Owners who restore an old range of cars need a new car battery mounting tray, because the old ones rot from spilt acid and road water. The tray bolts to the car's flat support in the engine bay and carries the starter battery. It also gives the owner's clamp rod something to hook onto. The battery must not rest on the bolt heads. Water and acid must drain through the opening in the middle of the support. The finish is gloss black and must withstand damp, salt and acid splashes.

The maker presses restoration panels. The volume pays for one simple forming tool, but not for multi-stage tooling.

Positions are in mm from the middle of the support: x to the right, y to the back.

| Item | Target or limit |
|---|---|
| Volume | 2,000 a year |
| Battery | case up to 242 × 175 mm, 20 kg, centred on y = 0, lifts straight out |
| Road shock | 3 g vertical, no lasting set |
| Clamp rod | M6 with hooked end, pulls up with 830 N at its specified 1 Nm; hooking point shifts for good by less than 0.1 mm |
| Hook position | bears 70 to 90 mm above the support, 5 to 20 mm behind the case, within 10 mm of x = 0; 9 mm free for its tip |
| Car's bolts | M8 with 20 mm washers, 7.3 mm high together, at (-149.5, 30), (120.5, 67.5), (136.5, -12) and (-133.5, -65.5) |
| Bolt scatter | 1 mm; the last also 5 mm either way along a line 10° off the y axis, its back end leaning left |
| Room | 370 × 224 mm, centred, 95 mm high; a body panel cuts off the back left corner, 80 mm along x and 75 mm along y |
| Mass | at most 1.2 kg |

The designer's answer:

**What the battery and the clamp ask**

A 20 kg battery at 3 g gives 20 × 9.81 × 3 = 590 N. In an upward shock the rod and the far end of the clamp bar share this, about 295 N each. The rod's 830 N preload is well above that, so the battery stays seated.

The preload is therefore the hard case. The rod pulls up with 830 N, while the clamp presses the battery down with twice that, 1,660 N. It acts for years, on a line just behind the battery.

**Fitting round the bolts and the body panel**

The bolts span 286 mm in x and the battery is only 242 mm long, so the bolts set the length. The tray is 333 mm long at the rim. A plain rectangle would hit the body panel: at the tray's left end the panel stands at about y = 54, and the back wall is at y = 92.5. A shorter rectangle that misses the panel would lose the bolt at x = -149.5. I clip the corner by 57 × 53 mm, which leaves about 10 mm to the panel.

**Keeping the case off the bolt heads**

| Choice | Option | Verdict |
|---|---|---|
| Tray body | folded sheet with welded corners | five seams to seal against acid, and the battery supports become extra pieces |
| | one drawn pan | chosen: no seams, and one simple tool forms it |
| Battery support | flat floor | the case would sit on heads 7.3 mm high |
| | separate rails | more pieces, and laps that hold acid |
| | pads pressed up from the floor | chosen: they also stiffen the floor |
| Hooking point | tab in one piece with the pan | 830 N × 6 mm on a 33 × 1.5 mm section gives about 400 MPa; the pan's steel may yield at 260 |
| | bracket on the back wall only | the whole pull must go down the thin wall and round its radius |
| | bracket on the wall and under the pad | chosen: it pushes up close to where the battery presses down |

The pads rise 8.5 mm above the floor, so the case clears the bolt heads by 1.2 mm. Their flat tops measure about 204 × 62 mm at the back and 223 × 62 mm at the front. The back pad is shorter because the bolt at (120.5, 67.5) needs a flat seat beyond its end.

Each pad runs out into its long wall. Between those walls the flat seat is 175.2 mm wide, and above the 3 mm radii the walls stand about 181 mm apart. They lean out by 1.5°, so the battery lifts straight out. Lengthwise there is about 20 mm of play between the clipped corner and the right wall.

**Letting water out**

A channel with a flat about 25 mm wide runs between the pads and joins the recesses at both ends. An 11.5 mm drain opens in it near the middle, over the opening in the support.

**Holes that forgive an old body**

Three round holes of 11.5 mm give an M8 bolt 1.75 mm of play all round. The fourth is a slot, 11.5 × 22 mm, leaning 10° like the scatter. It allows (22 - 8) / 2 = 7 mm either way.

The front pad's left end stands 2 mm further right than the back pad's, to give the washer at the slot a flat seat. With that bolt 5 mm forward and 1 mm to the right, the washer reaches x = -133.5 + 0.9 + 1 + 10 = -121.6. The flat floor runs on to x = -120.6. With both pads starting in line it would stop at -122.6, and the washer would ride 1 mm onto the radius at the pad's foot.

**Taking the rod's pull**

The bracket is one bent strip, 33 mm wide. Its foot laps 65 mm under the back pad, its leg lies on the back wall, and its ear rises behind the battery to an 11.5 mm eye. The hook bears about 78 mm above the support and 12 mm behind the case.

The ear leans out by 7°. This leaves at least 9.6 mm between the eye and the case. An ear that simply carried on at the wall's 1.5° would leave about 6 mm, too little for the hook's tip.

The thickness follows from bending:

- At the wall welds the lever is 6.2 mm. The section modulus is 33 × 2.5² / 6 = 34.4 mm³. Stress is 830 × 6.2 / 34.4 = 150 MPa, plus 10 MPa of direct pull.
- If the wall took nothing, the foot would bend over the 12.2 mm to the battery's edge: 830 × 12.2 / 34.4 = 294 MPa. S355 yields at 355 MPa.
- A 2 mm strip has a modulus of 22 mm³ and would reach 460 MPa in that second case. So I take 2.5 mm.

Six spot welds of 6 mm join the bracket to the pan, four in the pad and two in the wall. If the two wall welds took the whole pull in shear, they would see 830 / (2 × 28.3) = 15 MPa.

The spot beside the bracket decides the pan's steel. I estimate a local peak of 190 MPa there from the preload, and a road shock adds up to 40 MPa. Plain drawing steel, DC01, may yield at 140 MPa, so a small spot could settle at the first tightening. I take HC260LA, which yields at 260 MPa at least.

**Materials, and what the tools ask of the shape**

| Piece | Material | Process | What it asks |
|---|---|---|---|
| Pan | steel HC260LA, 1.5 mm | laser-cut blank, one draw, trimmed and pierced by laser | walls that open toward the rim, sloping pad flanks, inside radii of at least 3 mm (two thicknesses), holes on flat faces |
| Bracket | structural steel S355, 2.5 mm | laser cut, two bends on the brake, tumbled | inside radii of 4 mm, eye well clear of the bends |
| Both | gloss black paint | phosphate and electrocoat after welding | a way to hang and drain |

At 2,000 a year a laser-cut blank avoids a blanking die. The draw tool forms the pads at the bottom of its stroke. The inside radii are 6 mm between the walls, 4.5 mm round the floor and 3 mm at the foot of the pads. A 6.5 mm hole in the diagonal wall hangs the tray in the coating line. I leave out zinc, because battery acid eats it.

The rim is 28 mm high along most of the pads and 3 mm lower round both ends. The right wall flares by 24°, and a small ramp leads up to the front wall at each end of the front pad.

Bolts, washers, rod and clamp bar belong to the car or its owner, so nothing is bought in for the tray.

**Putting it together**

1. Lay the pierced pan on the jig's pins.
2. Slide the bracket's foot under the back pad until its leg meets the wall. The two faces square it, and a pin in the eye sets it lengthwise.
3. Spot weld both laps. The bare sheets differ by only 2.5 to 1.5 mm.
4. Clean, phosphate, coat and bake.
5. In the car, start all four bolts before tightening any. Seat the battery, hook the rod and tighten its nut to 1 Nm.

**Check against the brief**

| Target | Verdict |
|---|---|
| 2,000 a year | one draw tool forms the pan, but its rim and holes must then be laser cut, as trim and pierce dies would be further tools; not costed |
| Battery 242 × 175 mm, lifts out | met at nominal size, with 0.2 mm to spare on the flat seat's width; to be tested on pressings, as one 0.5 mm narrow would put the case's edge on a wall radius |
| Case clear of bolt heads | met, 1.2 mm |
| 3 g without set | to be tested; estimated peak in the pan 40 MPa from the shock alone, which comes on top of the preload's 190 MPa and makes up to 230 MPa, against the 260 MPa at which HC260LA may yield |
| 830 N, shift under 0.1 mm | to be tested; estimated under 0.01 mm |
| Hook position | met: 78 mm up, 12 mm behind the case, x = 3 |
| Room for the hook's tip | met at nominal size, 9.6 mm at the lowest edge of the eye against 9 mm; an ear bent 1° short loses 37 × tan 1° = 0.65 mm, so it must lean out further or be bent more closely |
| Bolt scatter | met: the bolts enter and the washers sit flat; the worst, at x = -149.5, can lap 0.3 mm onto the floor's radius, which lifts its edge by 0.3² / (2 × 4.5) = 0.01 mm |
| Room | met: 333 × 194 × 83 mm, about 10 mm from the body panel |
| Mass | met: about 77,000 mm² of 1.5 mm sheet is 0.91 kg, and the bracket 0.09 kg, so 1.0 kg; a 2 mm pan would bring it to 1.3 kg |
| Drainage | missed at the slot, which reaches 11 mm from its middle where a centred washer covers 10 mm: acid can leak onto the support there, so it needs a seal; the rest to be tested; the floor has no fall and may hold a film, in which case the channel must slope to the drain |
| Damp, salt and acid | to be tested; coating may not reach inside the welded laps, so their edges need a sealer, which isn't specified yet |

**Weak spots**

- The pan beside the bracket is the most stressed place. The 230 MPa there in a road shock is an estimate, and only 30 MPa below the least yield of HC260LA, so it must be worked out in full before release. This steel also draws less readily than DC01, so the 6 mm corners must be tried in it before the draw tool is released.
- An overtightened nut bends the ear toward the battery. At 2 Nm the rod pulls about 1,670 N, and the bracket reaches 1,670 × 6.2 / 34.4 + 20 = 321 MPa, close to yield. The pan beside it would see about 2 × 190 = 380 MPa, above its 260, and would settle locally. This stays open: the pan needs stiffening there, or the buyer must say how owners will be held to 1 Nm.
- The clipped corner pushes a 242 mm case to the right, so its middle stands about 10 to 30 mm to the right of the eye and the clamp pulls off centre.
- Endways, only friction holds the battery until it meets a wall. With an assumed coefficient of 0.2, the clamp and the weight hold 0.2 × (1,660 + 196) = 371 N, or 1.9 g. The brief gives no endways shock; I have to ask the buyer for one, and end stops may have to be added.

design.py (build123d, millimetres) builds the pieces and their assembly, and ends with product, the parts list, where each made piece names the folder of its shop programs. Its other words: bodies: what moves as one, the first standing still; joins: how the copies of a body hold; order: each copy with the way it comes from, and how far; stands: false if it is held, hung or bolted down; mounted: what a wall, door or bench holds; part_of: the larger machine; carries: the load of its use; yearly: how many are made in a year; spec: the ratings, loads, sizes and flows of such a product; tools: tool points with their payload.

FILE: design.py
"""Car battery tray: a drawn steel pan with a spot-welded bracket for the clamp's hooked rod."""
from math import radians, tan

from build123d import *


# Pan, sized on its outside; origin in the middle of the underside
PAN_T = 1.5
LENGTH, WIDTH = 334, 185                    # over the walls, at full height; the flat seat between them is 175 wide
HEIGHT = 28                                 # the back wall is the beam that takes the clamp rod's pull
CLIP_X, CLIP_Y = 57, 53                     # clipped corner
FLARES = (1.5, 24, 1.5, 5, 2)               # degrees: front, right, back, diagonal and left wall
RAMP_RUN, RAMP_RISE = 9, 4.5                # from the floor up to the front wall
CORNER_R = 4 * PAN_T                        # inside, between the walls; eased for one draw
FLOOR_R, BLEND_R = 3 * PAN_T, 2 * PAN_T     # inside radii round the floor and round the pads
DIP_LEFT, DIP_RIGHT = -115, 97              # beyond these the rim is lower round both ends
DIP, DIP_RUN = 3, 12

PAD_H = 8.5                                 # keeps the battery above the bolt heads
PAD_FLANK, PAD_CORNER_R = 50, 16
BACK_PAD, FRONT_PAD = (-121, 105), (-119, 126)    # left and right ends, at the foot of the flanks
CHANNEL_W = 28

HOLE_D = 11.5                               # room to align on M8 bolts ISO 4017 with washers 8.4 x 20 x 2
BOLT_HOLES = [(-149.5, 30), (120.5, 67.5), (136.5, -12)]
DRAIN_HOLE = (2, 0)
SLOT_AT, SLOT_L, SLOT_ANGLE = (-133.5, -65.5), 22, 100
WALL_HOLE_D, WALL_HOLE_ALONG, WALL_HOLE_DOWN = 6.5, 12.5, 11.5    # from the diagonal wall's left end at full height

# Bracket, sized on the face toward the pan; origin where the pad's underside and the back wall would meet
BRACKET_T = 2.5
BRACKET_W, BRACKET_X = 33, 3
BEND_R, TIP_R = 4, 1.5
FOOT_L = 65                                 # laps under the back pad as far as its stiff flank
LEG_L = 21                                  # lies on the back wall up to its rim
EAR_L = 54
EAR_LEAN = 7
EYE_DOWN = 11                               # from the ear's tip
EYE_D = 11.5                                # takes the hook of an M6 or 1/4 inch clamp rod
ROD_PULL = 830                              # newtons, with the rod's wing nut tightened to 1 Nm

RIM = [Vector(-LENGTH / 2, -WIDTH / 2), Vector(LENGTH / 2, -WIDTH / 2), Vector(LENGTH / 2, WIDTH / 2),
       Vector(CLIP_X - LENGTH / 2, WIDTH / 2), Vector(-LENGTH / 2, WIDTH / 2 - CLIP_Y)]
# Outer face of each wall: origin at the end of its rim, x along the rim, y up the wall, z outward
WALLS = [Plane(Plane(b + (0, 0, HEIGHT), x_dir=b - a) * Rot(X=90 + flare))
         for a, b, flare in zip(RIM, RIM[1:] + RIM[:1], FLARES)]
WALL_HOLE = Plane(WALLS[3] * Pos(-WALL_HOLE_ALONG, -WALL_HOLE_DOWN))

LEG_LEAN = FLARES[2]
KNEE = Vector(0, 0, LEG_L).rotate(Axis.X, -LEG_LEAN)
EAR_TIP = KNEE + Vector(0, 0, EAR_L).rotate(Axis.X, -EAR_LEAN)
# Middle of the eye on the ear's inner face: y down the ear, z outward
EYE = Plane(Pos(EAR_TIP) * Rot(X=-90 - EAR_LEAN) * Pos(0, EYE_DOWN))
BRACKET_AT = Vector(BRACKET_X, WIDTH / 2 - (HEIGHT - PAD_H) * tan(radians(LEG_LEAN)), PAD_H)
HOOK_AT = list(BRACKET_AT + EYE.from_local_coords((0, -EYE_D / 2, BRACKET_T / 2)))


def pan_form(top):
    """The solid that the pan's outside encloses, with its walls carried up to the height top."""
    with BuildPart() as pads:  # each runs out through its long wall
        for side, (left, right) in ((1, BACK_PAD), (-1, FRONT_PAD)):
            with BuildSketch(), Locations(((left + right) / 2, side * (CHANNEL_W + WIDTH) / 2)):
                RectangleRounded(right - left, WIDTH, PAD_CORNER_R)
            extrude(amount=PAD_H, taper=PAD_FLANK)
        fillet(edges().group_by(Axis.Z)[-1], BLEND_R)
    with BuildPart() as form:
        # Basin: five flared walls, the front ramp, radii up the corners and round the floor
        Box(2 * LENGTH, 2 * WIDTH, top, align=(Align.CENTER, Align.CENTER, Align.MIN))
        for wall in WALLS:
            split(bisect_by=wall, keep=Keep.BOTTOM)
        floor = faces().sort_by(Axis.Z)[0]
        chamfer(floor.edges().sort_by(Axis.Y)[0], RAMP_RUN, RAMP_RISE, reference=floor)
        fillet(edges().filter_by(lambda edge: abs((edge % 0).Z) > 0.8), CORNER_R + PAN_T)
        fillet(edges().filter_by(lambda edge: edge.center().Z < PAD_H), FLOOR_R + PAN_T)
        # Pads pressed up from below, blended into floor and walls
        add(pads.part, mode=Mode.SUBTRACT)
        fillet(edges(Select.NEW), BLEND_R + PAN_T)
    return form.part


def make_pan():
    form = pan_form(HEIGHT)
    with BuildPart() as pan:
        add(form)
        offset(amount=-PAN_T, openings=faces().sort_by(Axis.Z)[-1])
        # Lower rim at both ends
        with BuildSketch(Plane.XZ):
            for way, start in ((-1, DIP_LEFT), (1, DIP_RIGHT)):
                Polygon((start, HEIGHT), (start + way * DIP_RUN, HEIGHT - DIP), (way * LENGTH, HEIGHT - DIP),
                        (way * LENGTH, HEIGHT), align=None)
        extrude(amount=WIDTH, both=True, mode=Mode.SUBTRACT)
        # Bolt holes, drain and slot
        with BuildSketch():
            with Locations(*BOLT_HOLES, DRAIN_HOLE):
                Circle(HOLE_D / 2)
            with Locations(SLOT_AT):
                SlotOverall(SLOT_L, HOLE_D, rotation=SLOT_ANGLE)
        extrude(amount=PAD_H, mode=Mode.SUBTRACT)
        # Hole in the diagonal wall
        with BuildSketch(WALL_HOLE):
            Circle(WALL_HOLE_D / 2)
        extrude(amount=2 * PAN_T, both=True, mode=Mode.SUBTRACT)
    return pan.part


def make_bracket():
    with BuildPart() as bracket:
        # Foot, leg and ear, bent from one strip
        with BuildSketch(Plane.YZ):
            with BuildLine():
                FilletPolyline((-FOOT_L, 0), (0, 0), (KNEE.Y, KNEE.Z), (EAR_TIP.Y, EAR_TIP.Z),
                               radius=(BEND_R, BEND_R + BRACKET_T))
                offset(amount=BRACKET_T, side=Side.RIGHT)
            make_face()
        extrude(amount=BRACKET_W / 2, both=True)
        foot_end, ear_end = faces().sort_by(Axis.Y)[0], faces().sort_by(Axis.Z)[-1]
        fillet((foot_end.edges() + ear_end.edges()).filter_by(Axis.X, reverse=True), TIP_R)
        # Eye for the clamp rod
        with BuildSketch(EYE):
            Circle(EYE_D / 2)
        extrude(amount=BRACKET_T, mode=Mode.SUBTRACT)
    return bracket.part


if __name__ == "__main__":
    pan, bracket = make_pan(), make_bracket()
    assembly = Compound(children=[
        Location((0, 0, 0)) * pan,  # Pan-1
        Location(BRACKET_AT) * bracket,  # Bracket-1
    ])

product = {
    "name": "Car battery tray",
    "yearly": 2000,  # a restoration panel for one old range of cars
    "part_of": "car",
    "pieces": {
        "Pan": {"folder": "pan", "material": "steel HC260LA", "finish": "gloss black paint"},
        "Bracket": {"folder": "bracket", "material": "structural steel S355", "finish": "gloss black paint"},
    },
    "bodies": {"tray": ["Pan-1", "Bracket-1"]},
    # Six spot welds of 6, in pairs 18 apart: 7 and 49 from the end of the foot, and 12 up the leg
    "joins": [["Bracket-1", "Pan-1", "weld"]],
    "order": [{"put": ["Pan-1"]}, {"put": ["Bracket-1"], "from": [0, 1, 0], "travel": FOOT_L + PAD_H}],
    "stands": False,
    "mounted": ["Pan-1"],  # only its floor is held, by four bolts that belong to the car
    "carries": [{"on": ["Pan-1"], "newtons": 590}],  # a 20 kg battery at 3 g, on the two pads
    "spec": {
        "size": [round(LENGTH - DIP * tan(radians(FLARES[1]))), round(WIDTH / 2 + BRACKET_AT.Y + EAR_TIP.Y + BRACKET_T),
                 round(PAD_H + EAR_TIP.Z)],
        "grams": 1000,
        # The battery stands between the clipped corner and the right wall, which leave room for cases up to 260 long
        "mates": [["Pan-1", "battery case 242 x 175"], ["Pan-1", f"bolt holes {HOLE_D}"],
                  ["Bracket-1", f"clamp rod eye {EYE_D}"]],
        "swap": {"pull": [0, 0, 1], "grip": "Pan-1", "release": "four bolts", "live": False, "tools": True},
        "loads": [
            # Road shock, which the tray passes from the clamp rod to its bolts
            {"on": "Bracket-1", "newtons": 300, "way": [0, 0, 1], "at": HOOK_AT},
            # Preload; these two act together, as the clamp presses the battery's stiff case onto the pads
            {"on": "Bracket-1", "newtons": ROD_PULL, "way": [0, 0, 1], "at": HOOK_AT},
            {"on": "Pan-1", "newtons": 2 * ROD_PULL, "way": [0, 0, -1]},
        ],
    },
}
